**Kick-off: countertop sushi rice ball machine**

Small sushi counters want evenly sized rice balls without a factory-looking machine in front of their guests. We will build a sushi rice ball former that passes for a traditional wooden rice tub. The chef fills it, takes balls from it one by one and tops them by hand. We plan 200 a year.

**What it must do**
- Hold 6.5 kg of cooked sushi rice and keep it warm, settable up to 80 °C at the heated surfaces.
- Form balls of 16 to 25 g, up to 1,800 an hour. The chef must be able to change the weight during service.
- Part packed rice cleanly; allow 40 N at every cutting edge.

**Where it lives**
- It stands on a counter, within 500 mm in width and depth and 430 mm in height, the cord excepted.
- Two people shouldn't be needed to move it: 13 kg empty.
- Supply is 100 V AC, 150 W at most when running, by a 2 m earthed cord with a JIS C 8303 plug.
- Wet cloths, steam and starchy drips are daily life: IP21.
- Controls are at hand for the chef and out of the guests' sight when not in use.

**Cleaning and safety**
- Everything that touches rice suits food contact, and comes out for washing every night without tools.
- With a guard off, nothing may be driven.
- Fingers reach in for every ball, so no closing part may crush one.

**Money**
- Factory cost is at most ¥200,000 a machine, and all form tools together ¥5 million.

Processes and suppliers are open.

The designer's answer:

## What the rice asks for

1,800 balls an hour leaves 2 s for each. At 25 g that is 12.5 g/s, or 45 kg an hour. The rice weighs 64 N. It is sticky, so it must be loosened, moved and packed without being kneaded. The hard cases are the cut, at 40 N an edge, and a finger in the same place.

## The ball comes up, not down

A hopper over a forming unit is the obvious layout. But its ball leaves below the rice, so the tub would need a doorway in its side, in view of the guests. I send the rice along the floor and up again. The ball then appears inside the rim, and the outside stays a closed tub.

Rice lies in a U-shaped trough. Two agitators loosen it, and a feed screw pushes it to an upright barrel at one end. A lift screw there presses it through a 48 × 24 mm oval hole. The trough holds about 4 litres. The space over the deck, up to the inner lid, adds about 6.3. A clear fence keeps that heap off the forming unit. Rice left on the flat deck has to be pushed into the trough by hand, with the inner lid off and the drives stopped. That keeps the tub low, but whether it suits service is still to be asked of the buyer.

The motors lie flat in a 56 mm space under the trough. Each is at least 98.5 mm long with its rear boss, so standing ones would raise the 390 mm machine past 432 mm.

## A tub made of shells

The ¥5 million for tools settles the shells. Injection moulds for lid, walls and hopper, each about 350 to 445 mm across, would overrun it. I thermoform them: 2 mm ABS for tub and lid, 3 mm PP for the hopper, 1 mm PP for two collars that line the tub's wall over the deck. Both collars are cut from one forming. The forms want draft, and the tub's natural taper gives it, 8.5 mm over 320 mm. Foam between the skins stiffens them and holds the warmth. It is rigid urethane of 35 kg/m³; at 150 kg/m³ its 8.7 litres would weigh 1 kg more.

The shells don't carry the drives. A 3 mm laser-cut bottom plate, four pillars and a spun middle plate make a chassis that lifts out whole. With rice aboard, each foot carries about 50 N (20.3 kg on four).

## Moving rice gently

The agitators are open twisted ribbons, 44 mm across. Investment casting in stainless 304 makes each in one piece; welded ribbons would leave crevices. One 60 rpm motor drives both through 18 to 34 teeth on the slower one, which gives about 4.8 N m after losses. If the whole 64 N dragged at the faster one's 22 mm crest, the slower one's gear would have to pass 64 × 0.022 × 34/18 = 2.7 N m.

The screws are turned from acetal on stainless cores. The feed screw moves 33 cm³ a turn (1,367 mm² × 24 mm between flights), the lift screw 64 cm³. At 0.63 kg/l that is 21 and 40 g. They get 1.85 N m at 66 rpm and 1.45 N m at 88 rpm. What packing the rice really takes is for a test.

The hexagon ends pull straight out of their gears. Agitator B has a 7 mm hexagon and A an 8 mm one, so A can't go into B's place.

## Cutting without crushing

One blade would have to cross the whole 48 mm hole and would push the ball sideways. Two opposed shutters travel 23 mm each and balance. Cranks with 11.5 mm throw move them. A row of four gears makes the cranks counter-turn while leaving the lift spindle its place between them.

At mid-stroke 1.35 N m gives 1.35 / (2 × 0.0115) = 59 N a blade, against 40 N needed. Near closure a crank acts as a toggle and the force would soar. The controller therefore lowers the motor's current limit with the sine of the remaining angle. The blade edges are 1.6 mm thick, the last 12 mm run at quarter speed, and the encoder reverses a blocked cut. There is no slip clutch. A finger between both blades feels up to 60 N from each. If only one blade meets it, that one can get both shares, about 120 N.

## Sparing the motor shafts

The gear motors have 8 mm shafts rated for 60 N sideways. The agitator pinion's teeth push with 3 N m / 13.5 mm / cos 20° = 236 N, and a mitre gear's with 1.5 N m / 10.4 mm / cos 20° = 153 N. So every pinion and motor mitre gear runs in bearings of its own, and two loose flats pass only torque. This costs extra bores, but keeps catalogue motors.

The gear case and cover are milled aluminium, because 200 a year doesn't repay a die. The case's idlers are bronze on needle bearings.

## Setting the weight from outside

A photoelectric sensor looks across the rising column. A knob at the back turns a cross rod, whose lever raises or lowers the sensor by 17.2 mm in all. The beam stands 19.7 to 36.9 mm above the cut. Times the hole's 1,028 mm², that is 20 to 38 cm³.

## Keeping water and wires apart

What drips past the hopper lands on the middle plate, which is a drip tray with a 4 mm silicone rim. Three pipes lead the liquid down through the drives and out below the tub. The crank shafts' lip seals sit in the tops of cups 12 mm high, above any puddle that the rim can hold. Heater wires pass the plate through one sealed gland. The mains switch's leads and the guard switches' wires run inside the double wall.

Four reed switches sense the inner lid at two edges, the fence and the shutter guide. They sit in series with the motor relay's coil, so lifting any of these cuts all four motors without the processor.

Three 18 W heaters draw 2.25 A. They switch off when the motors take over 3 A, so the 24 V supply gives 5.5 A at most, 132 W. The keys ride in a drawer that closes flush with the base band. Its cable has slack for the 38 mm travel.

## Assembly, washing, repair

The upper deck is built upside down, and the bottom plate is lowered on to it while two pins time the crank gears. Gear case, sensor and heaters follow, then the chassis drops into the tub and the feet clamp it.

For washing, inner lid, fence and both collars lift off, and two thumb nuts free the guide. After it come shutters, crank discs, forming block, lift screw and barrel. The front wall, feed screw, agitators, rear bushes and hopper follow by hand. The controller comes out from below on a hatch with four screws.

## Check against the brief

- **Size:** met. 445 mm across, 449 mm deep with the drawer open, 390 mm high; 500, 500 and 430 are allowed.
- **Mass, 13 kg:** missed. The estimate is 13.8 kg: the model comes to 14.76 kg with its foam counted at 150 kg/m³, and foam of 35 kg/m³ takes off 8.67 × 0.115 = 1.0 kg. The barrel's wall is turned down from 12 to 5 mm above the passage, which saves 0.1 kg: at its peak of 2 N m the lift screw thrusts with 2π × 2 / 0.033 = 380 N at most. Over the flight's 2,136 mm² that is 0.18 N/mm² in the rice, which pulls the wall with 0.18 × 30 / 3 = 1.8 N/mm² where its flat leaves 3 mm; acetal yields at about 60. Chassis plates and gear case must lose at least 0.8 kg more; their stiffness has to be checked.
- **6.5 kg of rice:** to be tested. About 10.4 litres needs rice of at least 0.63 kg/l.
- **1,800 an hour:** to be tested. A cut takes about 1.2 s at loaded speed, which leaves 0.8 s to lift the next ball. At 25 g the feed screw must keep turning during the cut.
- **16 to 25 g, set during service:** the knob is outside. The range fits packed rice of 0.66 to 0.79 g/cm³, to be tested.
- **40 N cut:** to be tested. Each blade has 59 N at mid-stroke before losses in the row of gears, of which the catch for fingers will pass 50 N at most. Toward closure the current limit is meant to hold the force near that, but friction takes a growing share of the falling torque.
- **80 °C:** to be tested. A cut-out opens at 95 °C.
- **100 V, cord and plug:** met for cord and plug: JIS C 8303 with earth, on 2 m. The supply's data sheet must still confirm a 100 V input.
- **150 W:** to be measured. The 132 W peak needs a supply of 88 % efficiency; with less, the motors' current limits and the 3 A at which the heaters switch off must come down.
- **IP21:** to be tested. The air slots in the floor stay open.
- **Controls:** met for the keys. Missed for the weight knob and the mains switch, which are at the back, in the guests' view. Both must move to the chef's side, the knob to the front end of the cross rod; their room there has to be worked out. The knob's hole would cut into the door of the fence's guard switch, and its set screw would lie over the tub's floor, out of reach. The mains switch's leads must get round to the plug at the hatch, apart from the guard switches' wires.
- **Food contact:** materials are chosen for it; certificates are still to come.
- **Washing without tools:** met. Left bare, the tub's wall above the deck, the top of the lift screw's bush and the upper ends of the crank shafts would touch rice and stay in the machine. So two collars line the wall, the barrel's floor closes over the bush, and caps shut the crank discs over the shafts. The gaps left are 1 mm under the inner lid, 0.5 mm beside the fence and 0.3 mm round the lift spindle, all less than a grain's thickness. The whole of the rice's path lifts out by hand. A crumb that falls from the chef's hand on the tub's ledge or rim, or on the sensor's head and post, which stay in the machine, is wiped off, as on the outside. The collars add 0.09 kg and take 0.1 litre of the rice's room.
- **Guards:** met by the relay circuit, as long as its contact doesn't weld; the controller checks for that. After a weld only the controller holds the motors, so a second relay must be added in series. STOP sits in the drawer; with that shut, lifting the inner lid stops the machine.
- **Fingers:** missed. Protection rests on the controller, and one blade alone can reach 120 N. Each shutter must be driven through a catch that lets go at 50 N, a quarter over the cut's need, whatever the controller does, and takes hold again on the way back. Its room in the shutter has to be worked out, and its force tested on a finger gauge. Through the open hole, 24 mm wide, a finger can also reach toward the lift screw, whose flights end 62 mm below the cut. That way must be barred; how is still to be worked out.
- **Cost:** not costed, neither the ¥200,000 a machine nor the ¥5 million for form tools; both need quotes. Thermoformed shells, catalogue motors and parts cut from stock serve it.
- **200 a year:** not shown. The processes are chosen for about four machines a week; working hours and suppliers' capacity have to be worked out.

The model that follows still lacks the lighter chassis plates and gear case, the knob and mains switch on the chef's side, the catches in the shutters, the second relay and the bar before the lift screw; all of them must be in before its release.

design.py (build123d, millimetres) builds the pieces and their assembly, and ends with product, the parts list, where each made piece names the folder of its shop programs. Its other words: bodies: what moves as one, the first standing still; joins: how the copies of a body hold; joints: a tree, each at 0 in the pose drawn; stops: copies that meet at the end of a range; loops: pins that close a linkage; couples: gears, screws, belts and cables; cables: drawn only; order: each copy with the way it comes from, and how far; show: about six seconds of the product at work; along: threaded on before the wire is fixed; carries: the load of its use; yearly: how many are made in a year; spec: the ratings, loads, sizes and flows of such a product; drives: what moves each axis; tools: tool points with their payload. Part 1 of 4:

FILE: design.py
"""Sushi rice ball former, built into a rice tub. The feed screw lies along X, the control drawer faces -Y."""
import functools
import math

from build123d import *


# ---- Lid, tub and base band
height, lid_r, lid_top_r, skirt_z, lid_edge = 390, 222.5, 221, 313, 6
tub_z, rim_z, tub_low_r, tub_top_r = 44, 364, 191, 199.5
tub_edge = 4  # the tub's lower edge is rounded for the hot sheet
band_z, band_r, band_wall, band_edge = 22, 188.5, 3, 4
drawer_w, drawer_gap = 99, 0.8
grip_steps = ((90, 7), (70, 13))  # width and height of the stepped hand notch on each side
skin, tub_wall, floor_opening, foot_lobe = 2, 18, 150, 16  # double wall and the opening in its floor
ledge_z, ledge_r, liner_r, liner_lean = 354, 190, 202.5, 3  # seat of the inner lid; inside of the lid's skirt
felt_r, felt_t, button_r, button_stem, button_head = 170, 2, 150, 8, (14, 1.5)  # absorbent sheet and its buttons
foot_d, foot_h, foot_x, foot_y, foot_spigot = 30, 24, 115, 88, 12
switch_z, switch_cup_d, switch_lead_z = 150, 22, 80  # on the back wall
drain_r, drain_d, drain_angles = 165, 10, (0, 110, 210)  # through the tub's floor
weep_r, weep_d = 178, 5  # from the foot of the double wall

# ---- Guard switches in the tub's wall
lid_reeds, fence_reed, guide_reed = ((75, 325), (-75, 325)), (-118, 310), (-203, 267)  # angle and height
channel_depth, channel_w, loom_rebate, reed_door = 6, (10.5, 17), 48, (25, 76)  # ways in the foam; diameter and height of the holes that lead to them
guard_lead_angle, lead_hole, bay_grommet = 65, 12, 2  # where the wires leave the wall; the grommets' flanges
strip_size, strip_z = (8, 288, 0.5), 62
magnet_d, magnet_t, lid_magnet_r, fence_magnet = 12, 2, 178, (153.5, 333)
magnet_seat, magnet_sink, magnet_cap = magnet_d + 0.1, 1, (18, 2)
guide_magnet, guide_magnet_seat, guide_magnet_at, magnet_plug_l = (10, 15), 9.9, (-25, 60), 3

# ---- Chassis
plate_t, bottom_r, drive_space = 3, 170, 56
middle_r, middle_skirt, middle_bend = 173, 16, 4
bottom_z = tub_z + 2 * skin
floor_z = bottom_z + plate_t
under_z = floor_z + drive_space
middle_z = under_z + plate_t
pillar_d, pillar_spigot = 10, 8
tray_seal_r, tray_seal_t, tray_seal_x, tray_squeeze = 162, 4, 127, 0.9  # the rim that makes a drip tray of the middle plate
pipe_r, pipe_angles, pipe_d, pipe_spigot, pipe_bore, pipe_end = 155, (160, 50, -50), 10, 9, 6, 30  # the tray's drains: however the counter leans, one lies low
cup_d, cup_spigot, cup_bore, cup_h = 22, 16, 12, 12  # the crank shafts' seals stand so far above it

# ---- Rice path
hopper_t, trough_z, trough_r, trough_lean, trough_draft = 3, 115, 70, 12, 1.5
trough_front, trough_rear, deck_z, deck_r, deck_skirt = -99, 127, 270, 177.6, 12
shelf_z, shelf_r, shelf_rear, shelf_sides = 246, 165, -85, (-119, 110)
feed_z, feed_d, feed_pitch, feed_nose, collar_x = 141, 44, 27, -75, 120
agitator_y, agitator_z, agitator_d, agitator_lead = 37.5, 176, 44, 166
ribbon_w, ribbon_t, ribbon_edge, paddle_l, nose_l, spoke_w = 8, 3, 1.2, 30, 28, 7
lift_x, lift_d, lift_pitch, lift_flights, lift_tip = -115, 54, 33, 108, 11
core_d, flight_t, shaft_d, journal_d, drive_end = 14, 3, 10, 9.9, 146
hexagon, small_hexagon, journal_taper = 8, 7, (2.5, 4.5)  # agitator B has the small one, so that A doesn't go in its place
barrel_d, barrel_bore, barrel_floor, barrel_relief, barrel_grip = 84, 60, 6, 40, (14, 10)
passage_d, passage_lead, feed_float = 46, 1.5, 1.5
nose_pin, nose_bore, nose_lead, nose_free, web_w, web_angles = 7.8, 8, 1, 3.5, 3, (90, 210, 330)  # the feed screw's front bearing, and the three webs that carry it
wall_x, wall_t, fence_t, fence_groove, journal_room = -82, 16, 3, 8, 11
wall_seal, wall_seal_z, wall_groove = 3, 11, 1.7  # the cord is squeezed by a third
block_w, block_l, block_h, guide_h, ear_r = 66, 164, 22, 25, 9
guide_roof, guide_mouth, guide_lip, nut_sink = 2, 100, 4.5, 4.5
mould_l, mould_w, funnel_d, funnel_top, spigot_h = 48, 24, 57, 14, 20  # the forming hole and the funnel under it
crank_y, throw, disc_d, disc_t, disc_hub, pin_d = 58, 11.5, 41, 5, 16, 6
shutter_w, shutter_l, blade_z, blade_edge, blade_gap = 25, 54, 18, 1.6, 0.3
pin_l, pin_slot, pin_slot_depth, pin_way, crumb_way = 20, pin_d + 0.2, 15.5, (31, 22), (8, 4)
slide_play, window_l, post_d = 0.2, 161, 10
rear_bush_d, rear_bush_x, rear_bush_grip, grommet_hole, seal_d, seal_w = 22, 122, 38, 27, 16, 4
heater_x, heater_l, heater_t, heater_slope, heater_foot, mat = 30, 170, 2, 117, 19, (150, 60, 2)
foil_t, saddle_w, saddle_t, saddle_angle, heater_post = 0.3, 112, 1, 27, 10
block_z = shelf_z + block_h
fence_x = wall_x + wall_t / 2
twist_l = agitator_lead * 3 / 4
front_journal = wall_x + wall_t - journal_room + 1.5 - collar_x  # the agitators' front ends, from their rear collars

# ---- Gear case
case_x, case_front, case_depth, cover_web, cover_boss = 134, 8, 11, 3, 8
case_module, gear_face, backlash = 1.5, 9, 0.15
slow_teeth, fast_teeth, feed_teeth, idler_teeth, pinion_teeth = 34, 18, 24, 24, 18
stir_motor, feed_motor, stir_idler_angle, bridge_angle, case_top = (-20, 72), (20, 77), 265, 45, 232
case_ears, case_feet, case_notch, ear_x, ear_h = (-76, 66), (-37, 37), (-68, 48), 139, 9
cover_screws = ((-40, 214), (53, 192), (32, 140), (-61, 154), (-46, 68), (37, 58))
bearing, bearing_seat, bearing_float = (15, 24, 5), 24.01, 0.2  # 6802, sliding in an H7 seat
pinion_bush, needle_bearing = (12, 14, 6), (6, 10, 9)  # the idlers run on HK0609
motor_d, motor_gear, motor_can, motor_shaft, motor_flats, motor_boss, motor_pcd = 36, 39.5, 57, 8, 6, 22, 28  # 36 mm planetary gear motor, its shaft with two flats
encoder_d, encoder_l = 32, 14

# ---- Lift and shutter drives
motor_x, motor_z, bracket_y, bracket_drop, bracket_flange, bracket_t = -75, 80, (-30, 87), 45, 30, 5
bracket_screws, bracket_pins = ([(motor_x + 15, y) for y in ys] for ys in ((-24, 29, 81), (-14, 71)))
bevel_module, bevel_teeth, bevel_face, bevel_mount, bevel_hub, bevel_screw_z = 1.25, 20, 6, 23, 20, 18.6
row_module, crank_teeth, row_teeth, row_face, timing_r, timing_d = 1, 46, 40, 8, 15, 3
row_z, shaft_flat, toe_d, toe_z = floor_z + 2.1, 9, 7.95, 43
lift_bush_d, lift_bush_flange, lift_bush_pcd = 24, 40, 32
ring_groove_d, ring_groove = 21.8, (4.9, 6.9)  # squeezes the O-ring under the barrel by 20 %
steady_d, steady_l, steady_spigot, motor_seat = 34, 19.5, 2.3, motor_boss + 0.02
near_bearing, far_bearing, shank_collar, shank_end = (12, 21, 5), (12, 18, 4), 14.5, 34  # 6801 and 6701, on the long hub of a motor's mitre gear
flag_z, flag_r, flag_lead, barrier_holes = 82, 17, 10, 19

# ---- Ball height sensor
sensor_y, eye_z, head_d, head_l, eye_down = -105, 315, 14, 45, 13
sensor_d, sensor_l, sensor_tip, head_socket, eye_scallop, eye_open = 5, 36, 6.5, 12, 16, 1.6
sensor_barrel_d, sensor_barrel_h, sensor_flange, sensor_bolts, sensor_turn = 22, 97, 44, 33, -20
rod_x, rod_z, rod_d, rod_ends, lever_l, lever_t, lever_angle, lever_swing = -86, 58, 6, (-123, 112), 31, 8, 26, 18
yoke_size, yoke_front, yoke_socket, yoke_screw_down, yoke_cable_down, yoke_way = (22, 28), 8, 12, 8, 18, 8
rod_block, rod_block_y, rod_step, rod_flat = (24, 8, 13), (-106.9, 92), 5, 0.5
knob_y, knob_stem, knob_d, sleeve_y, sleeve_d = 100, 12, 20, (154.5, 178), 15

# ---- Control drawer: its front stands in the band
drawer_top, drawer_floor, drawer_back, drawer_travel, drawer_press = 40, 25, -85, 38, 1.8
panel_y, panel_size, panel_z, panel_holes, membrane_t = -152, (84, 50), 30.9, (74, 40), 0.125
keys, key_window, key_h = [(-27.5 + 11 * k, -167) for k in range(5)], 9.4, 7.3
stop_at, stop_size, stop_pitch, stop_window = (27.5, -168.5), (5.8, 12.8, 7.4), 5.08, (9, 16)  # STOP is a changeover microswitch; its height is over the plunger
lamps = [(-27 + 6 * k, -157) for k in range(10)]
drawer_cover, drawer_cover_y, drawer_cover_z, drawer_posts = (92, 84), -135.5, 26.8, ((-36, -116), (36, -116))
latch_z, latch_d, frame_w, frame_seat_z, frame_screws = 32.5, 10, 118, 40.5, [(x, y) for x in (-54.5, 54.5) for y in (-118, -78)]

# ---- Electrics on the bottom plate
supply_at, supply_size, supply_holes = (7.5, -93.5), (159, 97, 30), (117, 77)
board_at, board_size, board_holes, board_lift, board_t = (0, 110), (120, 60), (112, 52), 10, 1.6
hatch_size, hatch_holes, hatch_t, hatch_corner, standoff_d = (144, 72), (134, 44), 2, 10, 4.2
filter_at, filter_holes, gland_at, fuse_at, earth_at, panel_lead_at = (86, 88), 60, (49, 61), (71, 54), (102, 50), (20, -32)
switch_plug_at, switch_plug_size, switch_plug_ear, switch_plug_foot = (0, 156), (20, 12, 14), 15, 2.6
fan_at, fan_size, fan_pitch, fan_bore, air_out_at = (-40, 29), (40, 10), 32, 37.4, (75, 0)
loom_at, gland_hole, loom_hole_d = (-75, 104), 12.3, 12.7  # the only way for wires through the middle plate is a sealed gland
mains_lane, supply_lane, barrier_lane, sensor_clip, clip_reach, clip_h = 80, 46, -148, (-67, -61), 11, 2.6  # where the cables are clipped under it
coil_at = (60, 325)

LOW = (Align.CENTER, Align.CENTER, Align.MIN)
HIGH = (Align.CENTER, Align.CENTER, Align.MAX)
PITCH = {2.5: 0.45, 3: 0.5, 4: 0.7, 5: 0.8, 6: 1}
CLEAR = {2.5: 2.9, 3: 3.4, 4: 4.5, 5: 5.5, 6: 6.6}
dowel_grip = 0.02  # a pressed dowel's hole is reamed so much under size


# ---- Places that follow from the sizes
def polar(r, angle, about=(0, 0)):
    return about[0] + r * math.cos(math.radians(angle)), about[1] + r * math.sin(math.radians(angle))


def heading(a, b):
    return math.degrees(math.atan2(b[1] - a[1], b[0] - a[0]))


def between(a, to_a, b, to_b, side):
    """The centre of an idler that lies to_a from a and to_b from b."""
    span = math.dist(a, b)
    return polar(to_a, heading(a, b) + side * math.degrees(math.acos((to_a ** 2 + span ** 2 - to_b ** 2) / (2 * to_a * span))), a)


def meshed(*train):
    """The angle of a tooth of each gear in a train of (centre, teeth), so that each tooth stands in a gap."""
    angles = [0]
    for (a, za), (b, zb) in zip(train, train[1:]):
        line = heading(a, b)
        angles.append((line + 180 + 180 / zb - (angles[-1] - line) * za / zb + 180 / zb) % (360 / zb) - 180 / zb)
    return angles


def corners(size, about=(0, 0)):
    return [(about[0] + i * size[0] / 2, about[1] + j * size[1] / 2) for i in (-1, 1) for j in (-1, 1)]


def tub_r(z, inset=0):
    """Radius at height z, inset from the outside of the tub."""
    return tub_low_r + (tub_top_r - tub_low_r) * (z - tub_z) / (rim_z - tub_z) - inset


def lid_side(z, inset=0):
    return lid_r + (lid_top_r - lid_r) * (z - skirt_z) / (height - skirt_z) - inset


def trough_half(z, inset=0):
    """Half the trough's width at height z on its straight flanks."""
    lean = math.radians(trough_lean)
    return (trough_r + inset + (z - trough_z - trough_r) * math.sin(lean)) / math.cos(lean)


feet = corners((2 * foot_x, 2 * foot_y))
slow_at, fast_at, feed_at = (-agitator_y, agitator_z), (agitator_y, agitator_z), (0, feed_z)
idler_span, pinion_span = case_module * idler_teeth, case_module * (idler_teeth + pinion_teeth) / 2
upper_idler = polar(case_module * (slow_teeth + idler_teeth) / 2, stir_idler_angle, slow_at)
lower_idler = between(upper_idler, idler_span, stir_motor, pinion_span, -1)
feed_idler = between(feed_at, case_module * (feed_teeth + idler_teeth) / 2, feed_motor, pinion_span, 1)
first_bridge = polar(case_module * (slow_teeth + idler_teeth) / 2, bridge_angle, slow_at)  # two idlers lead from one agitator to the other
second_bridge = between(first_bridge, idler_span, fast_at, case_module * (fast_teeth + idler_teeth) / 2, 1)
case_outputs, case_idlers, case_motors = (slow_at, fast_at, feed_at), (upper_idler, lower_idler, feed_idler, first_bridge, second_bridge), (stir_motor, feed_motor)
fast_turn, second_turn, first_turn, slow_turn, upper_turn, lower_turn, stir_turn = meshed(
    (fast_at, fast_teeth), (second_bridge, idler_teeth), (first_bridge, idler_teeth), (slow_at, slow_teeth), (upper_idler, idler_teeth), (lower_idler, idler_teeth), (stir_motor, pinion_teeth))
feed_turn, feed_idler_turn, feed_pinion_turn = meshed((feed_at, feed_teeth), (feed_idler, idler_teeth), (feed_motor, pinion_teeth))
cranks = ((lift_x, crank_y), (lift_x, -crank_y))
row_y = row_module * row_teeth / 2
row_x = lift_x - math.sqrt((row_module * (crank_teeth + row_teeth) / 2) ** 2 - (crank_y - row_y) ** 2)
row_idlers = ((row_x, row_y), (row_x, -row_y))
rear_crank_turn, rear_row_turn, front_row_turn, front_crank_turn = meshed((cranks[0], crank_teeth), (row_idlers[0], row_teeth), (row_idlers[1], row_teeth), (cranks[1], crank_teeth))
crank_turns = (rear_crank_turn, front_crank_turn + 180)  # the flats look along X, and both pins stand outward
crank_pins = [polar(throw, turn + 90, at) for at, turn in zip(cranks, crank_turns)]
motor_screws = [polar(motor_pcd / 2, 45 + 90 * k) for k in range(4)]
lift_bush_screws = [polar(lift_bush_pcd / 2, 60 + 120 * k, (lift_x, 0)) for k in range(3)]
lever_pin = polar(lever_l, 180 - lever_angle, (rod_x, rod_z))  # x and z
sensor_down = lever_pin[1] - rod_z - lever_l * math.sin(math.radians(lever_angle - lever_swing))
sensor_up = rod_z + lever_l * math.sin(math.radians(lever_angle + lever_swing)) - lever_pin[1]
yoke_z, yoke_top = floor_z + sensor_down, under_z - 1 - sensor_up
lever_y = sensor_y - yoke_front - 0.3
head_z = eye_z + eye_down - head_l
heater_z = middle_z + heater_post + saddle_t
heater_y = trough_half(heater_z, hopper_t + 0.2)
heater_screws = [(heater_x + i * 60, j * (heater_y - 12)) for j in (1, -1) for i in (-1, 1)]
rod_block_screws = [(rod_x + i * 8, y) for y in rod_block_y for i in (-1, 1)]
barrier_at = (lift_x - flag_r, -crank_y)
stop_screw_y = drawer_back - 4
reeds, drains = (*lid_reeds, fence_reed, guide_reed), [polar(drain_r, angle) for angle in drain_angles]
weeps, pipes = [polar(weep_r, angle) for angle in drain_angles], [polar(pipe_r, angle) for angle in pipe_angles]
lid_magnets = [polar(lid_magnet_r, angle) for angle, _ in lid_reeds]
fence_magnets = [(side * fence_magnet[0], fence_magnet[1]) for side in (-1, 1)]
buttons = [(0, 0), *[polar(button_r, 60 * k) for k in range(6)]]
timing_holes = [polar(timing_r, turn + 90, at) for at, turn in zip(cranks, crank_turns)]
fan_screws, switch_plug_screw = corners((fan_pitch, fan_pitch), fan_at), polar(switch_plug_ear, 180, switch_plug_at)
hatch_z, hatch_screws = bottom_z - hatch_t, corners(hatch_holes, board_at)
filter_screws = [(filter_at[0], filter_at[1] + i * filter_holes / 2) for i in (-1, 1)]
cable_clips = [*[((x, y), turn) for x, ys, turn in ((mains_lane, (-80, -38), 180), (supply_lane, (-38, 38), 180), (barrier_lane, (-38, 38), 0)) for y in ys], (sensor_clip, -45)]
clip_screws = [polar(clip_reach, turn, at) for at, turn in cable_clips]
bevel_turn = 180 / bevel_teeth - 90


# ---- Shapes that several pieces share
def stepped(start, *steps, edge=0.5):
    """Half the outline of a turned piece as (radius, z), from steps of (diameter, z where it ends). Outer edges are chamfered."""
    points, sizes = [], [0, *(d for d, _ in steps), 0]
    for k, (d, end) in enumerate(steps):
        first, last = (min(edge, max(d - other, 0) / 2) for other in (sizes[k], sizes[k + 2]))
        points += [(d / 2 - first, start), (d / 2, start + first), (d / 2, end - last), (d / 2 - last, end)]
        start = end
    return [p for p, q in zip(points, [None, *points]) if q is None or math.dist(p, q) > 1e-6]


def half_section(outline, bore=0):
    """The section to revolve, from an outline and a through bore with lead-ins."""
    low, high, r = outline[0][1], outline[-1][1], bore / 2
    inside = [(r + 0.3, high), (r, high - 0.3), (r, low + 0.3), (r + 0.3, low)] if bore else [(0, high), (0, low)]
    with BuildSketch(Plane.XZ) as section:
        Polygon(*outline, *inside, align=None)
    return section.sketch


def formed_section(points, radii, thickness, side):
    """The section of a sheet that lies on one side of a line with rounded corners."""
    with BuildSketch(Plane.XZ) as section:
        with BuildLine():
            FilletPolyline(*points, radius=radii)
            offset(amount=thickness, side=side)
        make_face()
    return section.sketch


def rounded_face(points):
    """A face from corners (x, y, radius)."""
    with BuildSketch() as face:
        with BuildLine():
            FilletPolyline(*[p[:2] for p in points], radius=[p[2] for p in points], close=True)
        make_face()
    return face.sketch


def tapped(d, depth):
    """A blind tapped hole down from z = 0, with the drilled room under its thread."""
    return Solid.make_cylinder(d / 2, depth, Plane.XY.offset(-depth)) + Solid.make_cylinder((d - PITCH[d]) / 2, depth + 3 * PITCH[d], Plane.XY.offset(-depth - 3 * PITCH[d]))


def flatted_bore(d, across):
    """A D-shaped bore, with its flat toward +X."""
    with BuildSketch() as bore:
        Circle(d / 2)
        with Locations((across, 0)):
            Rectangle(d, d, mode=Mode.SUBTRACT)
    return bore.sketch


def two_flats(d, across):
    """A round with two flats, which look along X."""
    with BuildSketch() as section:
        Circle(d / 2)
        Rectangle(across, 2 * d, mode=Mode.INTERSECT)
    return section.sketch


def flank(module, teeth, play):
    """One involute flank at 20 degrees, from the root up, as (radius, angle from the tooth's middle)."""
    pitch = module * teeth / 2
    base, root, tip = pitch * math.cos(math.radians(20)), pitch - 1.25 * module, pitch + module
    roll = lambda r: math.sqrt((r / base) ** 2 - 1) - math.acos(base / r)
    half = lambda r: math.degrees((math.pi * module / 2 - play) / (2 * pitch) + roll(pitch) - roll(max(r, base)))
    start = max(root, base)
    return [(r, half(r)) for r in [root] * (root < base) + [start + (tip - start) * f for f in (0, 0.2, 0.45, 0.7, 1)]]


def toothed_face(side, teeth):
    """A gear's face from one flank; a tooth stands on +X."""
    with BuildSketch() as face:
        with BuildLine():
            for k in range(teeth):
                middle = 360 * k / teeth
                for way in (-1, 1):
                    points = [polar(r, middle + way * a) for r, a in side]
                    Spline(*points[-5:])
                    if len(points) > 5:
                        Line(*points[:2])
                (root, wide), (tip, narrow) = side[0], side[-1]
                ThreePointArc(polar(tip, middle - narrow), polar(tip, middle), polar(tip, middle + narrow))
                ThreePointArc(polar(root, middle + wide), polar(root, middle + 180 / teeth), polar(root, middle + 360 / teeth - wide))
        make_face()
    return face.sketch


def spur_face(module, teeth):
    return toothed_face(flank(module, teeth, backlash), teeth)


def on_x(x, at, turn=0):
    """The place of a piece whose axis lies along +X through at = (y, z)."""
    return Location(Plane((x, *at), x_dir=(0, 1, 0), z_dir=(1, 0, 0))) * Rot(0, 0, turn)


def on_y(x, y, z, turn=0):
    """The place of a piece whose axis lies along +Y; its own X looks along -X, its Y up."""
    return Location(Plane((x, y, z), x_dir=(-1, 0, 0), z_dir=(0, 1, 0))) * Rot(0, 0, turn)


def upright(at, z, turn=0):
    return Location((*at, z), (0, 0, turn))


def hanging(at, z):
    return Location((*at, z), (180, 0, 0))


# ---- Lid
lid_skin_line = [(0, height - skin), (lid_side(height - skin, skin), height - skin), (lid_r - skin, skirt_z)]
lid_liner_line = [(0, rim_z), (liner_r, rim_z), (liner_r + liner_lean, skirt_z), (lid_r - skin - 0.2, skirt_z)]
lid_liner_radii = [3, 5]


def make_lid_skin():
    with BuildPart() as lid:
        with Locations((0, 0, skirt_z)):
            Cone(lid_r, lid_top_r, height - skirt_z, align=LOW)
        fillet(lid.edges().sort_by(Axis.Z)[-1], lid_edge)
        with BuildSketch(Plane.XZ):
            with BuildLine():
                inside = FilletPolyline(*lid_skin_line, radius=lid_edge - skin)
                Polyline(inside @ 1, (0, skirt_z), inside @ 0)
            make_face()
        revolve(axis=Axis.Z, mode=Mode.SUBTRACT)
    return lid.part


def make_lid_liner():
    with BuildPart() as liner:
        revolve(formed_section(lid_liner_line, lid_liner_radii, skin, Side.LEFT), Axis.Z)
    return liner.part


lid_core_line = [(0, rim_z + skin), (liner_r + skin + 0.1, rim_z + skin), (liner_r + skin + liner_lean, skirt_z + skin), (lid_side(skirt_z + skin, skin + 0.1), skirt_z + skin), (lid_side(height - skin, skin + 0.1), height - skin), (0, height - skin)]


def make_lid_core():  # rigid urethane foam of 35 kg/m3
    with BuildPart() as core:
        with BuildSketch(Plane.XZ):
            with BuildLine():
                outline = FilletPolyline(*lid_core_line, radius=[5, 4, 3, 4])
                Line(outline @ 1, outline @ 0)
            make_face()
        revolve(axis=Axis.Z)
    return core.part


def make_absorbent_sheet():  # takes up the dew under the lid, and is unbuttoned for washing
    with BuildPart() as sheet:
        with BuildSketch():
            Circle(felt_r)
            with Locations(*buttons):
                Circle(button_stem / 2 + 0.2, mode=Mode.SUBTRACT)
                SlotOverall(button_head[0] + 2, 1, mode=Mode.SUBTRACT)
        extrude(amount=felt_t)
    return sheet.part


button_outline = stepped(0, (button_stem, felt_t), (button_head[0], felt_t + button_head[1]), edge=0.3)


def make_sheet_button():
    with BuildPart() as button:
        revolve(half_section(button_outline), Axis.Z)
    return button.part


# ---- Tub
outer_wall_line = [(0, tub_z + skin), (tub_r(tub_z + skin, skin), tub_z + skin), (tub_r(rim_z - skin, skin), rim_z - skin - 0.15)]
inner_wall_line = [(0, bottom_z), (tub_r(bottom_z, tub_wall), bottom_z), (tub_r(ledge_z, tub_wall), ledge_z), (ledge_r, ledge_z), (ledge_r + 0.5, rim_z), (tub_top_r, rim_z)]
inner_wall_radii = [3, 5, 2, 4]
wall_holes = [(rod_x, rod_z, sleeve_d + 0.2), (0, switch_z, switch_cup_d + 0.2)]  # x, z and diameter, through the back
reed_doors = [(angle, reed_door[1], reed_door[0]) for angle, _ in reeds]  # angle, z and diameter, from the drive space to the ways in the foam
lead_holes = [(90, switch_lead_z, lead_hole), (guard_lead_angle, reed_door[1], lead_hole)]
bay_holes = reed_doors + lead_holes  # a grommet shuts each


@functools.cache
def floor_window():
    """The opening in the tub's floor, which leaves a lobe for each foot and clears the service hatch and the drain pipes."""
    with BuildSketch() as window:
        Circle(floor_opening)
        with Locations(*feet):
            Circle(foot_lobe, mode=Mode.SUBTRACT)
        fillet([v for v in window.vertices() if min(abs(math.dist((v.X, v.Y), at) - foot_lobe) for at in feet) < 0.01 and math.hypot(v.X, v.Y) > floor_opening - 0.01], 6)
        with Locations(board_at):
            RectangleRounded(hatch_size[0] + 4, hatch_size[1] + 4, hatch_corner + 2)
        with Locations(*pipes):
            Circle(pipe_d / 2 + 3)
    return window.sketch


def make_outer_wall():
    with BuildPart() as wall:
        revolve(formed_section(outer_wall_line, tub_edge - skin, skin, Side.RIGHT), Axis.Z)
        extrude(floor_window(), bottom_z + 1, mode=Mode.SUBTRACT)
        with Locations(*feet):
            Hole(foot_spigot / 2 + 0.25)
        with Locations(*drains):
            Hole(drain_d / 2)
        with Locations(*weeps):
            Hole(weep_d / 2)
        for x, z, d in wall_holes:
            with Locations(on_y(x, 100, z)):
                Cylinder(d / 2, 120, align=LOW, mode=Mode.SUBTRACT)
    return wall.part


def make_inner_wall():
    with BuildPart() as wall:
        revolve(formed_section(inner_wall_line, inner_wall_radii, skin, Side.RIGHT), Axis.Z)
        extrude(floor_window(), bottom_z + 1, mode=Mode.SUBTRACT)
        with Locations(*feet):
            Hole(foot_spigot / 2 + 0.25)
        with Locations(*drains):
            Hole(drain_d / 2)
        for x, z, d in wall_holes:
            with Locations(on_y(x, 100, z)):
                Cylinder(d / 2, 120, align=LOW, mode=Mode.SUBTRACT)
        for angle, z, d in bay_holes:
            with Locations(Rot(0, 0, angle) * on_x(100, (0, z))):
                Cylinder(d / 2, 120, align=LOW, mode=Mode.SUBTRACT)
    return wall.part


foam_z, rebate_z = (tub_z + skin, ledge_z - skin), tub_z + skin + loom_rebate


def channel(low):
    """A way up the inside of the foam, at the back of the tub."""
    with BuildPart() as way:
        for z, w in zip((low, foam_z[1] + 1), channel_w):
            with BuildSketch(Plane.XY.offset(z)):
                with Locations((0, tub_r(z, tub_wall - skin))):
                    RectangleRounded(w, 2 * channel_depth, 1)
        loft()
    return way.part


def insulation_ring():
    """A rebate round its foot takes the guard switches' wires and the grommets, and drains by the weep holes. Each switch has a channel, and so have the mains switch's leads."""
    (low, high), inside, rebate = foam_z, tub_wall - skin - 0.1, tub_wall - skin - channel_depth - 0.5
    with BuildPart() as foam:
        with BuildSketch(Plane.XZ) as section:
            Polygon(*[(tub_r(z, inset), z) for z, inset in ((low, skin + 0.1), (high, skin + 0.1), (high, inside), (rebate_z, inside), (rebate_z, rebate), (low, rebate - 2.5))], align=None)
            fillet([section.vertices().group_by(Axis.Y)[0].sort_by(Axis.X)[-1], section.vertices().group_by(Axis.Y)[-1].sort_by(Axis.X)[0]], 3.2)
        revolve(axis=Axis.Z)
        with Locations(Location(), *[Rot(0, 0, angle - 90) for angle, _ in reeds]):
            add(channel(rebate_z - 1), mode=Mode.SUBTRACT)
    return foam.part


def make_insulation():  # rigid urethane foam of 35 kg/m3
    with BuildPart() as foam:
        add(insulation_ring())
        for x, z, d in wall_holes:
            with Locations(on_y(x, 100, z)):
                Cylinder(d / 2, 120, align=LOW, mode=Mode.SUBTRACT)
    return foam.part


def make_reed_strip():  # carries a guard switch up its channel, and draws it out again through the hole at the foot
    with BuildPart() as strip:
        with BuildSketch():
            RectangleRounded(*strip_size[:2], 3, align=(Align.CENTER, Align.MIN))
        extrude(amount=strip_size[2])
    return strip.part


web_z = tub_z - band_wall
band_line = [(0, web_z), (band_r - band_wall - 0.3, web_z), (band_r - band_wall, band_z)]


def make_base_band():
    with BuildPart() as band:
        revolve(formed_section(band_line, band_edge - band_wall, band_wall, Side.LEFT), Axis.Z)
        extrude(floor_window(), bottom_z, mode=Mode.SUBTRACT)
        with Locations(*feet):
            Hole(foot_spigot / 2 + 0.25)
        with Locations(*drains):
            Hole(drain_d / 2)
        with Locations(*weeps):
            Hole(weep_d / 2)
        with Locations((0, -band_r, web_z)):
            Box(drawer_w + 2 * drawer_gap, 40, 30, align=HIGH, mode=Mode.SUBTRACT)
        for width, rise in grip_steps:
            with Locations((band_r, 0, band_z + rise), (-band_r, 0, band_z + rise)):
                Box(40, width, 30, align=HIGH, mode=Mode.SUBTRACT)
    return band.part


foot_post_outline = stepped(0, (24, web_z - foot_h), (foot_spigot, bottom_z - foot_h))


def make_foot_post():  # its spigot carries the chassis, its shoulder the tub
    with BuildPart() as post:
        revolve(half_section(foot_post_outline, CLEAR[5]), Axis.Z)
    return post.part


switch_cup_l, switch_neck, switch_room, switch_panel, switch_cap, switch_pitch = 25, 19, 18, 3, (19, 3), 8
switch_key, switch_way = (17.2, 8.2, 2), (6.4, 6.3)  # the slot that keeps the switch from turning; diameter and place of the leads' hole
switch_cup_outline = stepped(0, (switch_cup_d, switch_neck), (switch_cup_d + 4, switch_cup_l))
switch_cup_y = tub_r(switch_z) + 0.4 - switch_neck


def make_switch_cup():  # carries the mains switch through the double wall
    with BuildPart() as cup:
        revolve(half_section(switch_cup_outline), Axis.Z)
        with Locations(hanging((0, 0), 0)):
            CounterBoreHole(switch_room / 2, switch_cap[0] / 2 + 0.2, switch_cap[1], switch_cup_l - switch_panel - switch_key[2])
        with BuildSketch(Plane.XY.offset(switch_cup_l - switch_panel)):
            RectangleRounded(*switch_key[:2], 2.2)
        extrude(amount=-switch_key[2], mode=Mode.SUBTRACT)
        Hole(3.1)
        with Locations(on_y(0, 0, switch_way[1])):
            Cylinder(switch_way[0] / 2, switch_cup_d, align=HIGH, mode=Mode.SUBTRACT)
    return cup.part


def make_switch_cap():  # shuts the switch off from the room that is washed
    with BuildPart() as cap:
        Cylinder(switch_cap[0] / 2, switch_cap[1], align=LOW)
    return cap.part


sleeve_l = sleeve_y[1] - sleeve_y[0]
knob_sleeve_outline = stepped(0, (sleeve_d, sleeve_l - 2), (knob_d, sleeve_l))


def make_knob_sleeve():
    with BuildPart() as sleeve:
        revolve(half_section(knob_sleeve_outline, knob_stem + 0.2), Axis.Z)
    return sleeve.part


# ---- Chassis
bottom_reamed = [*[(at, pillar_spigot) for at in feet], *[(at, 12) for at in (*cranks, (lift_x, 0))], *[(at, timing_d) for at in timing_holes]]
bottom_tapped = [*[(at, 5) for at in row_idlers], *[(at, 3) for at in (*rod_block_screws, *hatch_screws, *filter_screws, *fan_screws, switch_plug_screw)], *[(at, 2.5) for at in frame_screws]]
bottom_sunk = corners(supply_holes, supply_at)
bottom_cut = [*[(at, pipe_d + 1) for at in pipes], (gland_at, gland_hole), (fuse_at, gland_hole), (panel_lead_at, loom_hole_d), (earth_at, CLEAR[4]), ((rod_x - 4, knob_y + 6), 9), *[((case_x + case_front / 2, y), CLEAR[4]) for y in case_feet]]


def make_bottom_plate():
    with BuildPart() as plate:
        with BuildSketch():
            Circle(bottom_r)
            for x in range(-14, 15, 7):
                with Locations((fan_at[0] + x, fan_at[1])):
                    SlotOverall(2 * math.sqrt((fan_bore / 2 - 2) ** 2 - x ** 2) + 4, 4, rotation=90, mode=Mode.SUBTRACT)  # the fan draws its air here
            with Locations(air_out_at):
                with GridLocations(10, 36, 6, 2):
                    SlotOverall(28, 4, rotation=90, mode=Mode.SUBTRACT)  # it leaves beside the supply and the rear motors
            with Locations(*[upright(at, 0, angle) * Pos(drain_d) for at, angle in zip(drains, drain_angles)]):
                SlotCenterToCenter(2 * drain_d, drain_d + 2, mode=Mode.SUBTRACT)  # from the gutter round the plate to the drains
            with Locations(board_at):
                RectangleRounded(board_size[0] + 4, board_size[1] + 4, 3, mode=Mode.SUBTRACT)
        extrude(amount=plate_t)
        for at, d in bottom_reamed + bottom_tapped + bottom_cut:
            with Locations(at):
                Hole(d / 2)
        with Locations(*[hanging(at, 0) for at in bottom_sunk]):
            CounterSinkHole(CLEAR[3] / 2, 3.4, counter_sink_angle=90)
    return plate.part


def make_service_hatch():  # the controller stands on it, and comes out with it from below
    with BuildPart() as hatch:
        with BuildSketch():
            RectangleRounded(*hatch_size, hatch_corner)
        extrude(amount=hatch_t)
        with Locations(*corners(hatch_holes)):
            Hole(CLEAR[3] / 2)
        with Locations(*corners(board_holes)):
            Hole(standoff_d / 2)
    return hatch.part


middle_line = [(0, 0), (middle_r - plate_t, 0), (middle_r - plate_t, plate_t - middle_skirt)]
middle_bored = [((lift_x, 0), lift_bush_d), ((lift_x, sensor_y), 16.2), *[(at, cup_spigot) for at in cranks]]
middle_drilled = [*[(at, pillar_spigot + 0.5) for at in feet[2:]], (loom_at, gland_hole)]
middle_reamed = [*[(at, 4 - dowel_grip) for at in bracket_pins], *[(at, pillar_spigot) for at in feet[:2]], *[(at, pipe_spigot) for at in pipes]]  # the two pillars beside the cranks locate it
sensor_screws = [polar(i * sensor_bolts / 2, sensor_turn, (lift_x, sensor_y)) for i in (-1, 1)]
barrier_screws = [(barrier_at[0], barrier_at[1] + i * barrier_holes / 2) for i in (-1, 1)]
middle_tapped = [(at, 3) for at in (*lift_bush_screws, *barrier_screws, *sensor_screws, *bracket_screws, *heater_screws, *clip_screws, *[(ear_x, y) for y in case_ears])]


def case_notch_face():
    with BuildSketch() as notch:
        with Locations((case_x - 3 + 30, sum(case_notch) / 2)):
            RectangleRounded(60, case_notch[1] - case_notch[0], 4.5)
    return notch.sketch


def make_middle_plate():  # the roof over the drives, and the floor of the drip tray
    with BuildPart() as plate:
        revolve(formed_section(middle_line, middle_bend, plate_t, Side.LEFT), Axis.Z)
        extrude(case_notch_face(), middle_skirt, both=True, mode=Mode.SUBTRACT)
        for at, d in middle_bored + middle_drilled + middle_reamed + middle_tapped:
            with Locations(at):
                Hole(d / 2)
    return plate.part


def cut_round(r, x):
    """A round face, cut off straight at x."""
    with BuildSketch() as face:
        Circle(r)
        with Locations((x, 0)):
            Rectangle(r, 2 * r, align=(Align.MIN, Align.CENTER), mode=Mode.SUBTRACT)
        fillet(face.vertices().group_by(Axis.X)[-1], 3)
    return face.sketch


def make_tray_seal():  # the drip tray's rim: it wipes the tub's wall, and runs round the sensor barrel and across the front of the gear case
    with BuildPart() as seal:
        with BuildSketch():
            add(cut_round(tub_r(middle_z, tub_wall) + tray_squeeze, case_x + tray_squeeze))
            add(cut_round(tray_seal_r, tray_seal_x), mode=Mode.SUBTRACT)
            with Locations(upright((lift_x, sensor_y), 0, sensor_turn)):
                add(offset(sensor_flange_face(), 0.2, mode=Mode.PRIVATE), mode=Mode.SUBTRACT)
        extrude(amount=tray_seal_t)
    return seal.part


pipe_outline = stepped(pipe_end, (pipe_d, under_z), (pipe_spigot + 0.04, middle_z - 0.2), edge=0.2)


def make_drain_pipe():  # leads the drip tray's liquid through the drive space, and ends below the tub
    with BuildPart() as pipe:
        revolve(half_section(pipe_outline, pipe_bore), Axis.Z)
    return pipe.part


cup_low = -plate_t - 1
seal_cup_outline = stepped(cup_low, (cup_spigot + 0.04, 0), (cup_d, cup_h))


def make_seal_cup():  # carries a crank shaft's bush in the middle plate, and its lip seal above the drip tray's rim
    with BuildPart() as cup:
        revolve(half_section(seal_cup_outline), Axis.Z)
        with Locations((0, 0, cup_h)):
            CounterSinkHole(seal_d / 2, seal_d / 2 + 0.3, seal_w, 90)
        with Locations(hanging((0, 0), cup_low)):
            CounterSinkHole(cup_bore / 2, cup_bore / 2 + 0.3, counter_sink_angle=90)
    return cup.part


pillar_knurl = pillar_spigot + 0.08
pillar_top, pillar_thread = drive_space + plate_t - 0.3, 15
pillar_outline = stepped(0.2 - plate_t, (pillar_knurl, 0), (pillar_d, drive_space), (pillar_spigot - 0.02, pillar_top), edge=0.3)


def make_pillar():  # knurled into the bottom plate, where the foot screw draws its shoulder down; its upper spigot locates the middle plate
    with BuildPart() as pillar:
        revolve(half_section(pillar_outline), Axis.Z)
        with Locations((0, 0, pillar_top)):
            add(tapped(6, pillar_thread), mode=Mode.SUBTRACT)
        with Locations(hanging((0, 0), pillar_outline[0][1])):
            add(tapped(5, pillar_thread), mode=Mode.SUBTRACT)
    return pillar.part


post_l = block_z + guide_h - nut_sink - 5.5 - middle_z
tie_post_outline = stepped(-12, (6, -2), (4.6, 0), (post_d, post_l), (3, post_l + 2), (4, post_l + 14.5), edge=0.3)
tommy_z = 20


def make_tie_post():  # holds the forming block down, and the middle plate on its pillar
    with BuildPart() as post:
        revolve(half_section(tie_post_outline), Axis.Z)
        with Locations(on_x(0, (0, tommy_z))):
            Hole(1.5)
    return post.part


# ---- Hopper
def trough_face(inset, top):
    """The U of the trough in Y and Z, up to the height top."""
    r, centre = trough_r + inset, (0, trough_z + trough_r)
    with BuildSketch() as face:
        with BuildLine():
            bowl = ThreePointArc(polar(r, 180 + trough_lean, centre), polar(r, 270, centre), polar(r, -trough_lean, centre))
            Polyline(bowl @ 1, (trough_half(top, inset), top), (-trough_half(top, inset), top), bowl @ 0)
        make_face()
    return face.sketch


def trough_end(x, z):
    """Where the drafted end wall that crosses the feed screw at x stands at height z."""
    return x + math.copysign(1, x) * (z - feed_z) * math.tan(math.radians(trough_draft))


@functools.cache
def hopper_form(inset):
    """All that lies under the hopper's rice side, moved in by inset."""
    top, low, lean = deck_z + 10, trough_z - 15, math.tan(math.radians(4))
    with BuildPart() as trough:
        extrude(Plane.YZ * trough_face(inset, top), 150, both=True)
        with BuildSketch(Plane.XZ):
            Polygon(*[(trough_end(trough_rear + inset, z), z) for z in (low, top)], *[(trough_end(trough_front - inset, z), z) for z in (top, low)], align=None)
        extrude(amount=150, both=True, mode=Mode.INTERSECT)
        fillet([e for e in trough.edges() if e.bounding_box().size.X < 10 and e.center().Z < top - 1], 6 + inset)
    with BuildPart() as shelf:
        grow, rise = inset * (1 - lean), top - shelf_z + inset
        with BuildSketch(Plane.XY.offset(shelf_z - inset)):
            with Locations((shelf_rear + grow, sum(shelf_sides) / 2)):
                Rectangle(120, shelf_sides[1] - shelf_sides[0] + 2 * grow, align=(Align.MAX, Align.CENTER))
        extrude(amount=rise, taper=-4)
        with Locations((0, 0, shelf_z - inset)):
            Cone(shelf_r + grow, shelf_r + grow + rise * lean, rise, align=LOW, mode=Mode.INTERSECT)
        fillet([e for e in shelf.edges() if e.bounding_box().size.Z > 10], 8 + inset)
        fillet(shelf.edges().group_by(Axis.Z)[0], 4 + inset)
    with BuildPart() as form:
        with Locations((0, 0, low)):
            Cone(deck_r - inset + (deck_z - low) * 0.05, deck_r - inset * 0.95, deck_z - inset - low, align=LOW)
        add(trough.part, mode=Mode.SUBTRACT)
        add(shelf.part, mode=Mode.SUBTRACT)
        lip = [e for e in form.edges() if shelf_z - inset - 0.01 < e.bounding_box().min.Z < deck_z - inset - 1 and all(trough.part.distance_to(e @ t) < 0.01 for t in (0.1, 0.5, 0.9))]
        fillet(lip, 7 - inset)
        fillet(form.faces().filter_by(Plane.XY).sort_by(Axis.Z)[-1].edges(), 5 - inset)
    return form.part


hopper_holes = [*[(at, shaft_d + 1.5) for at in cranks], *[((lift_x, y), post_d + 0.6) for y in (-foot_y, foot_y)], ((lift_x, sensor_y), head_d + 1)]
deck_trim = deck_r + 0.35
barrel_slot = (barrel_d + 2, wall_x + 0.6)  # its width, and how far back it reaches


def make_hopper():
    with BuildPart() as hopper:
        add(hopper_form(0))
        add(hopper_form(hopper_t), mode=Mode.SUBTRACT)
        with BuildSketch(Plane.XZ):  # the trimmed edge of the skirt
            edge = deck_z - deck_skirt
            Polygon((deck_r - 4, 0), (lid_r, 0), (lid_r, deck_z), (deck_trim, deck_z), (deck_trim, edge), (deck_r - 1, edge), (deck_r - 4, edge + 3), align=None)
        revolve(axis=Axis.Z, mode=Mode.SUBTRACT)
        for at, d in hopper_holes:
            with Locations((*at, shelf_z)):
                Cylinder(d / 2, 16, mode=Mode.SUBTRACT)
        with BuildSketch(Plane.XY.offset(middle_z)):  # the barrel stands through the shelf and the front end
            with Locations((lift_x, 0)):
                Circle(barrel_slot[0] / 2)
                Rectangle(barrel_slot[1] - lift_x, barrel_slot[0], align=(Align.MIN, Align.CENTER))
            with Locations((barrel_slot[1], 0)):
                Rectangle(40, 100, align=(Align.MIN, Align.CENTER), mode=Mode.SUBTRACT)
        extrude(amount=shelf_z + 2 - middle_z, mode=Mode.SUBTRACT)
        with Locations(*[on_x(trough_rear, at) for at in case_outputs]):
            Cylinder(grommet_hole / 2, 16, mode=Mode.SUBTRACT)
    return hopper.part


wall_play, passage_l = 0.3, wall_x + wall_t - feed_nose + feed_float


def wall_seal_face(out):
    """The floor of the groove round the front wall, moved outward."""
    with BuildSketch() as face:
        add(trough_face(out - wall_play - wall_groove, deck_z + out - wall_groove))
        fillet(face.vertices().group_by(Axis.Y)[-1], 5 + out)
    return face.sketch


def throat_face():
    """The three windows between the webs that carry the feed screw's front bearing."""
    with BuildSketch() as face:
        with Locations(feed_at):
            Circle(passage_d / 2)
            Circle(core_d / 2, mode=Mode.SUBTRACT)
            for angle in web_angles:
                Rectangle(passage_d, web_w, rotation=angle, align=(Align.MIN, Align.CENTER), mode=Mode.SUBTRACT)
        fillet([v for v in face.vertices() if min(abs((v.Y - feed_z) * math.cos(math.radians(a)) - v.X * math.sin(math.radians(a))) for a in web_angles) < web_w / 2 + 0.01], 3.2)
    return face.sketch


# The feed screw's nose runs on the pin, so that its flight stays 0.9 clear of the passage.
def make_front_wall():  # its own Z runs along the feed screw
    with BuildPart() as wall:
        extrude(trough_face(-wall_play, deck_z), wall_t, dir=(0, 0, 1))
        with BuildSketch(Plane.XY.offset(wall_seal_z)):
            add(trough_face(0, deck_z + 1))
            add(wall_seal_face(0), mode=Mode.SUBTRACT)
        extrude(amount=wall_seal, dir=(0, 0, 1), mode=Mode.SUBTRACT)
        with Locations((*feed_at, wall_t)):
            Hole(passage_d / 2, passage_l)
            Cone(passage_d / 2, passage_d / 2 + passage_lead, passage_lead, align=HIGH, mode=Mode.SUBTRACT)
        extrude(throat_face(), wall_t, dir=(0, 0, 1), mode=Mode.SUBTRACT)
        with Locations(feed_at):
            Cylinder(nose_pin / 2, wall_t - nose_lead, align=LOW)  # the hub round its root keeps the feed screw in its socket
        with Locations((*feed_at, wall_t)):
            Cone(nose_pin / 2, nose_pin / 2 - nose_lead, nose_lead, align=HIGH)
        with Locations((*slow_at, wall_t), (*fast_at, wall_t)):
            Hole(6, journal_room)
        with Locations((0, deck_z, wall_t / 2)):
            Box(200, 2 * fence_groove, fence_t + 0.2, mode=Mode.SUBTRACT)
    return wall.part


fence_tabs, fence_tab_w = (-90, 90), 24


def make_fence():  # keeps the heaped rice off the shutters
    half = lambda z: math.sqrt(tub_r(z, tub_wall + 1) ** 2 - (fence_x - fence_t / 2) ** 2)
    with BuildPart() as fence:
        with BuildSketch() as outline:
            Polygon((half(deck_z), deck_z), (half(ledge_z), ledge_z), (-half(ledge_z), ledge_z), (-half(deck_z), deck_z), align=None)
            with Locations((0, deck_z)):
                Rectangle(160, 2 * fence_groove - 0.6)
            with Locations(*[(y, ledge_z) for y in fence_tabs]):
                Rectangle(fence_tab_w, 8)
            fillet(outline.vertices(), 1.6)
        extrude(amount=fence_t)
        with Locations(*[(*at, fence_t) for at in fence_magnets]):
            Hole(magnet_seat / 2, magnet_sink)  # one in each edge, so that it goes in either way round
    return fence.part


collar_t, collar_foot, collar_play = 1, 166, 0.5
collar_line = [(collar_foot, deck_z), (tub_r(deck_z, tub_wall + collar_play), deck_z), (tub_r(ledge_z - 1, tub_wall + collar_play), ledge_z - 1)]


def wall_collar(side):
    """Lines the tub's wall over the deck, and stands on the hopper. side: 1 behind the fence, -1 in front of it."""
    with BuildPart() as collar:
        revolve(formed_section(collar_line, 3, collar_t, Side.LEFT), Axis.Z)
        with Locations((fence_x + side * (fence_t / 2 + collar_play), 0, deck_z)):
            Box(400, 400, 200, align=(Align.MAX if side > 0 else Align.MIN, Align.CENTER, Align.CENTER), mode=Mode.SUBTRACT)
    return collar.part


def make_rear_collar():
    return wall_collar(1)


def make_front_collar():
    return wall_collar(-1)


finger_holes = ((40, -25), (40, 25))


def make_inner_lid():  # with a magnet in its near and its far edge: tipped about either, it lifts the other off its switch
    with BuildPart() as lid:
        with BuildSketch() as outline:
            Circle(ledge_r - 2.5)
            with Locations((fence_x - 8, 0)):
                Rectangle(200, 400, align=(Align.MAX, Align.CENTER), mode=Mode.SUBTRACT)
            fillet(outline.vertices().group_by(Axis.X)[0], 8)
            with Locations(*[(fence_x, y) for y in fence_tabs]):
                SlotOverall(fence_tab_w + 8, 6.2, rotation=90, mode=Mode.SUBTRACT)
            with Locations(*finger_holes):
                Circle(10, mode=Mode.SUBTRACT)
        extrude(amount=fence_t)
        with Locations(*[(*at, fence_t) for at in lid_magnets]):
            Hole(magnet_seat / 2, magnet_sink)
    return lid.part


cap_land, cap_recess = 0.6, magnet_t - magnet_sink + 0.05
magnet_cap_outline = [(magnet_cap[0] / 2, 0), (magnet_cap[0] / 2, cap_land), (magnet_cap[0] / 2 + cap_land - magnet_cap[1], magnet_cap[1])]


def make_magnet_cap():  # solvent-welded to fence or inner lid all round its brim, so that the magnet is sealed in
    with BuildPart() as cap:
        revolve(half_section(magnet_cap_outline), Axis.Z)
        Cylinder(magnet_seat / 2, cap_recess, align=LOW, mode=Mode.SUBTRACT)
    return cap.part


heater_bend, heater_holes = 2, [(along, 31) for along in (-12, 12, 40)]  # along the plate and up its slope, just under the mat: two for the cut-out, one for the thermistor


def heater_plane():
    """The outside of the heater plate's slope, from the corner with its foot: x along the plate, y up the slope."""
    return Plane((0, heater_t / math.cos(math.radians(trough_lean)), 0), x_dir=(-1, 0, 0), z_dir=(0, *polar(1, -trough_lean)))


def make_heater_plate():  # leans on the trough's flank
    corner = heater_plane().origin.Y
    with BuildPart() as plate:
        section = formed_section([(-heater_foot, 0), (corner, 0), polar(heater_slope, 90 - trough_lean, (corner, 0))], heater_bend + heater_t, heater_t, Side.LEFT)
        extrude(Rot(0, 0, 90) * section, heater_l / 2, both=True)
        with Locations(*[(x - heater_x, y - heater_y, heater_t) for x, y in heater_screws[:2]]):
            Hole(CLEAR[3] / 2, heater_t)
        with Locations(*[Location(heater_plane()) * Pos(*at) for at in heater_holes]):
            Hole(CLEAR[3] / 2, heater_t)
    return plate.part


bowl_r, bowl_z = trough_r + hopper_t, trough_z + trough_r - middle_z  # the trough's outside, and its axis over the middle plate


saddle_apex = bowl_z - bowl_r / math.cos(math.radians(saddle_angle))
saddle_shoulder = (heater_z - middle_z - saddle_apex) / math.tan(math.radians(saddle_angle))


def make_heater_saddle():  # cradles the trough's bowl over a foil heater; its wings carry the heater plates, and four insulating posts keep them all off the chassis
    wing = [(saddle_shoulder, heater_z - middle_z), (saddle_w / 2, heater_z - middle_z)]
    with BuildPart() as saddle:
        section = formed_section([*[(-y, z) for y, z in wing[::-1]], (0, saddle_apex), *wing], [2 * saddle_t, bowl_r, 2 * saddle_t], saddle_t, Side.RIGHT)
        extrude(Rot(0, 0, 90) * section, mat[0] / 2, both=True)
        with Locations(*[(x - heater_x, y) for x, y in heater_screws]):
            Hole(CLEAR[3] / 2)
    return saddle.part


# ---- Agitators and screws
def agitator_shaft(stock=0):
    """Outline of an agitator's shaft, from its front journal to the hexagon; z = 0 at the rear collar."""
    front, r = -paddle_l - twist_l - nose_l, (journal_d + stock) / 2
    shaft = stepped(front_journal, (2 * r, front - 2.2), (core_d, front), (shaft_d, 0), (core_d, 1.8), (2 * r, case_x + 3 - collar_x))
    return [(r - journal_taper[0], front_journal), (r, front_journal + journal_taper[1]), *shaft[2:]]  # the taper lifts its drooping nose into the bush

def agitator(hand, stock=0):
    """Two twisted ribbons on spokes, between a flat paddle and a flat nose. hand: 1 right, -1 left."""
    r, t, e, rate = agitator_d / 2, ribbon_t / 2, ribbon_edge, hand * 360 / agitator_lead
    inner, start = r - ribbon_w, -paddle_l - twist_l

    def twisted(face, z, length):
        return Solid.extrude_linear_with_rotation(Pos(0, 0, z) * face.rotate(Axis.Z, rate * (z + paddle_l)), (0, 0, z), (0, 0, length), rate * length)

    with BuildSketch() as ribbons:
        with PolarLocations(r - ribbon_w / 2, 2):
            Rectangle(ribbon_w, ribbon_t)
        chamfer(ribbons.vertices(), e)
    with BuildPart() as paddle:
        with BuildSketch(Plane.XZ) as plan:
            Rectangle(agitator_d, paddle_l - 1, align=(Align.CENTER, Align.MAX))
            fillet(plan.vertices().group_by(Axis.Y)[-1], 5)
            with Locations((0, -(paddle_l - 1) / 2)):
                RectangleRounded(2 * inner, paddle_l - 1 - 2 * spoke_w, 3, mode=Mode.SUBTRACT)
        extrude(amount=t, both=True)
        chamfer([k for k in paddle.edges() if k.bounding_box().size.Y < 0.01 and k.center().Z > 1.01 - paddle_l], e)
    with BuildPart() as nose:
        extrude(Plane.YZ * rounded_face([(r, 8, 3), (-r, 8, 3), (-r, -12, 14), (0, -nose_l - 0.5, 4), (r, -12, 14)]), t, both=True)
        with BuildSketch(Plane.YZ):
            with Locations((0, -spoke_w - 3)):
                SlotOverall(2 * inner - 2, 7)
        extrude(amount=t, both=True, mode=Mode.SUBTRACT)
        chamfer([k for k in nose.edges() if k.bounding_box().size.X < 0.01], e)
        split(bisect_by=Plane.XY, keep=Keep.BOTTOM)
    with BuildPart() as part:
        revolve(half_section(agitator_shaft(stock)), Axis.Z)
        with BuildSketch(Plane.XY.offset(agitator_shaft()[-1][1])):
            RegularPolygon(((small_hexagon if hand > 0 else hexagon) - 0.3) / 2, 6, major_radius=False)
        extrude(amount=drive_end - case_x - 3)
        chamfer(part.edges().group_by(Axis.Z)[-1], 0.8)
        add([Pos(0, 0, -1) * paddle.part, Pos(0, 0, start) * nose.part])
        add([twisted(face, start, twist_l) for face in ribbons.faces()])
        add(twisted(Face.make_rect(2 * inner + 4, ribbon_t - 0.4), -paddle_l - agitator_lead / 4 - spoke_w / 2, spoke_w))
    return part.part


def make_agitator_a():
    return agitator(-1)


def make_agitator_b():
    return agitator(1)


def flights(d, pitch, length):
    """A left-hand flight from z = 0 to length."""
    with BuildPart() as turn:
        with BuildSketch(Plane.XZ):
            with Locations((core_d / 2 - 1, 0)):
                Rectangle((d - core_d) / 2 + 1, flight_t, align=(Align.MIN, Align.CENTER))
        sweep(path=Edge.make_helix(pitch, pitch, d / 4, lefthand=True), is_frenet=True)
    with BuildPart() as flight:
        with Locations(*[(0, 0, pitch * (k - 0.5)) for k in range(math.ceil(length / pitch) + 1)]):
            add(turn.part)
        Box(2 * d, 2 * d, length, align=LOW, mode=Mode.INTERSECT)
    return flight.part


feed_l, stub_d, stub_l, stub_seat = collar_x - feed_nose, 10, 112, 20
feed_pins = [turns * feed_pitch - feed_l for turns in (6.25, 5.75)]  # from the collar, midway between the flights
nose_depth, scoop_d, scoop_depth = passage_l + 0.5, 6, 2
feed_scoop = (139, ((core_d / 2 + scoop_d / 2 - 0.4, scoop_d / 2), (feed_d / 2 + 5, scoop_d / 2)))


def scoop(angle, cut, z):
    """The cut that takes a flight's thin end back to a blunt lip."""
    with BuildPart() as waste:
        with BuildSketch(Plane.XY.offset(z).rotated((0, 0, angle))):
            with BuildLine():
                way = Line(*cut)
            SlotArc(way, scoop_d)
        extrude(amount=scoop_depth)
    return waste.part


def make_feed_screw():  # its flight ends a grain's length short of the front wall's webs
    with BuildPart() as screw:
        add(flights(feed_d, feed_pitch, feed_l))
        split(bisect_by=Plane.XY.offset(nose_free))
        Cylinder(core_d / 2, feed_l, align=LOW, rotation=(0, 0, 90))
        add(scoop(*feed_scoop, nose_free), mode=Mode.SUBTRACT)
        with Locations(hanging((0, 0), 0)):
            CounterSinkHole(nose_bore / 2, nose_bore / 2 + nose_lead, nose_depth, 90)
        with Locations((0, 0, feed_l)):
            Hole(stub_d / 2, stub_l + 1)
        with Locations(*[on_x(0, (0, feed_l + z)) for z in feed_pins]):
            Hole(2)
    return screw.part


feed_stub_outline = [*stepped(-stub_l, (stub_d - 0.05, -stub_seat - 2), edge=0.5)[:2], (stub_d / 2 - 0.025, -stub_seat - 2),
                     *stepped(-stub_seat, (stub_d + 0.09, 0), (core_d, 1.8), (journal_d, drive_end - collar_x))[1:]]  # a long taper leads its seat in


def hexagon_end(z, length, across):
    """What is milled away round a hexagon that starts at z."""
    with BuildPart() as waste:
        with BuildSketch(Plane.XY.offset(z)):
            Circle(shaft_d)
            RegularPolygon(across / 2, 6, major_radius=False, mode=Mode.SUBTRACT)
        extrude(amount=length)
    return waste.part


def make_feed_stub():  # the feed screw's steel core; two cross pins pass the torque
    with BuildPart() as stub:
        revolve(half_section(feed_stub_outline), Axis.Z)
        add(hexagon_end(case_x + 3 - collar_x, 20, hexagon - 0.1), mode=Mode.SUBTRACT)
        with Locations(*[on_x(0, (0, z)) for z in feed_pins]):
            Hole(2 - dowel_grip / 2)
    return stub.part


lift_z, lift_bore, lift_sleeve, lift_socket, lift_mouth = middle_z + barrel_floor + 0.3, shaft_d + 0.1, 78, 12, 0.8
lift_scoop = (188, (feed_scoop[1][0], (lift_d / 2 + 5, scoop_d / 2)))


def make_lift_screw():  # it slips over the spindle, which holds it upright and drives it from the top
    with BuildPart() as screw:
        Cylinder(core_d / 2, lift_flights + lift_tip, align=LOW, rotation=(0, 0, 90))
        chamfer(screw.edges().sort_by(Axis.Z)[-1], 2)
        add(flights(lift_d, lift_pitch, lift_flights))
        add(scoop(*lift_scoop, 0), mode=Mode.SUBTRACT)
        with Locations(hanging((0, 0), 0)):
            CounterSinkHole(lift_bore / 2, lift_bore / 2 + lift_mouth, lift_sleeve, 90)
            Hole(hexagon / 2, lift_sleeve + lift_socket + 5)
        with BuildSketch(Plane.XY.offset(lift_sleeve)):
            RegularPolygon(hexagon / 2, 6, major_radius=False)
        extrude(amount=lift_socket, mode=Mode.SUBTRACT)
    return screw.part


rear_bush_l = case_x + 2.5 - rear_bush_x
rear_bush_outline = stepped(0, (rear_bush_grip, 2), (rear_bush_d, case_x - rear_bush_x), (19.9, rear_bush_l))


def make_rear_bush():  # two fingers hook behind its flange to draw it out
    with BuildPart() as bush:
        revolve(half_section(rear_bush_outline, shaft_d), Axis.Z)
        with Locations((0, 0, rear_bush_l)):
            Hole(seal_d / 2, seal_w)
    return bush.part


# ---- Forming unit
barrel_h = shelf_z - middle_z
barrel_outline = stepped(0, (barrel_d, 60), (barrel_bore + 10, barrel_h - 20), (barrel_d, barrel_h), edge=1)  # thick only round the passage and the finger holes
bush_cover = 1  # what the barrel's floor has over the lift bush


def make_barrel():
    with BuildPart() as barrel:
        revolve(half_section(barrel_outline, shaft_d + 0.6), Axis.Z)
        Cylinder(lift_bush_d / 2 + 0.1, barrel_floor - bush_cover, align=LOW, mode=Mode.SUBTRACT)  # the floor closes over the lift bush
        with Locations((0, 0, barrel_h)):
            CounterSinkHole(barrel_bore / 2, barrel_bore / 2 + 1, barrel_h - barrel_floor, 90)
        with Locations(on_x(wall_x - lift_x, (0, feed_z - middle_z))):
            Box(200, 400, 20, align=LOW, mode=Mode.SUBTRACT)  # the flat that lies on the front wall
            Hole(passage_d / 2, 20)
        with Locations(on_y(0, 0, barrel_h - barrel_grip[1])):
            Hole(barrel_grip[0] / 2)  # finger holes to lift it by; the forming block's spigot shuts them
        Cylinder(barrel_relief / 2, 1, align=LOW, mode=Mode.SUBTRACT)  # clears the tips of the lift bush's screws
        with Locations((0, 0, 1)):
            Cone(lift_bush_d / 2 + 0.9, lift_bush_d / 2 + 0.1, 0.8, align=LOW, mode=Mode.SUBTRACT)  # lead-in for the O-ring
    return barrel.part


def block_face(lip=0):
    """Outline of the forming block and the guide, with an ear for each tie post; the outer side follows the tub."""
    half = [(block_w / 2 + lip, block_l / 2, 3), (ear_r, block_l / 2, 6.5), (ear_r, foot_y + ear_r, 8), (-10, foot_y + ear_r, 10), (-block_w / 2, 68, 20)]
    return rounded_face(half + [(x, -y, r) for x, y, r in half[::-1]])


def funnel_section(z):
    """Length and width of the funnel at height z in the block."""
    f = (z + spigot_h) / (funnel_top + spigot_h)
    return funnel_d + (mould_l - funnel_d) * f, funnel_d - 1 + (mould_w - funnel_d + 1) * f
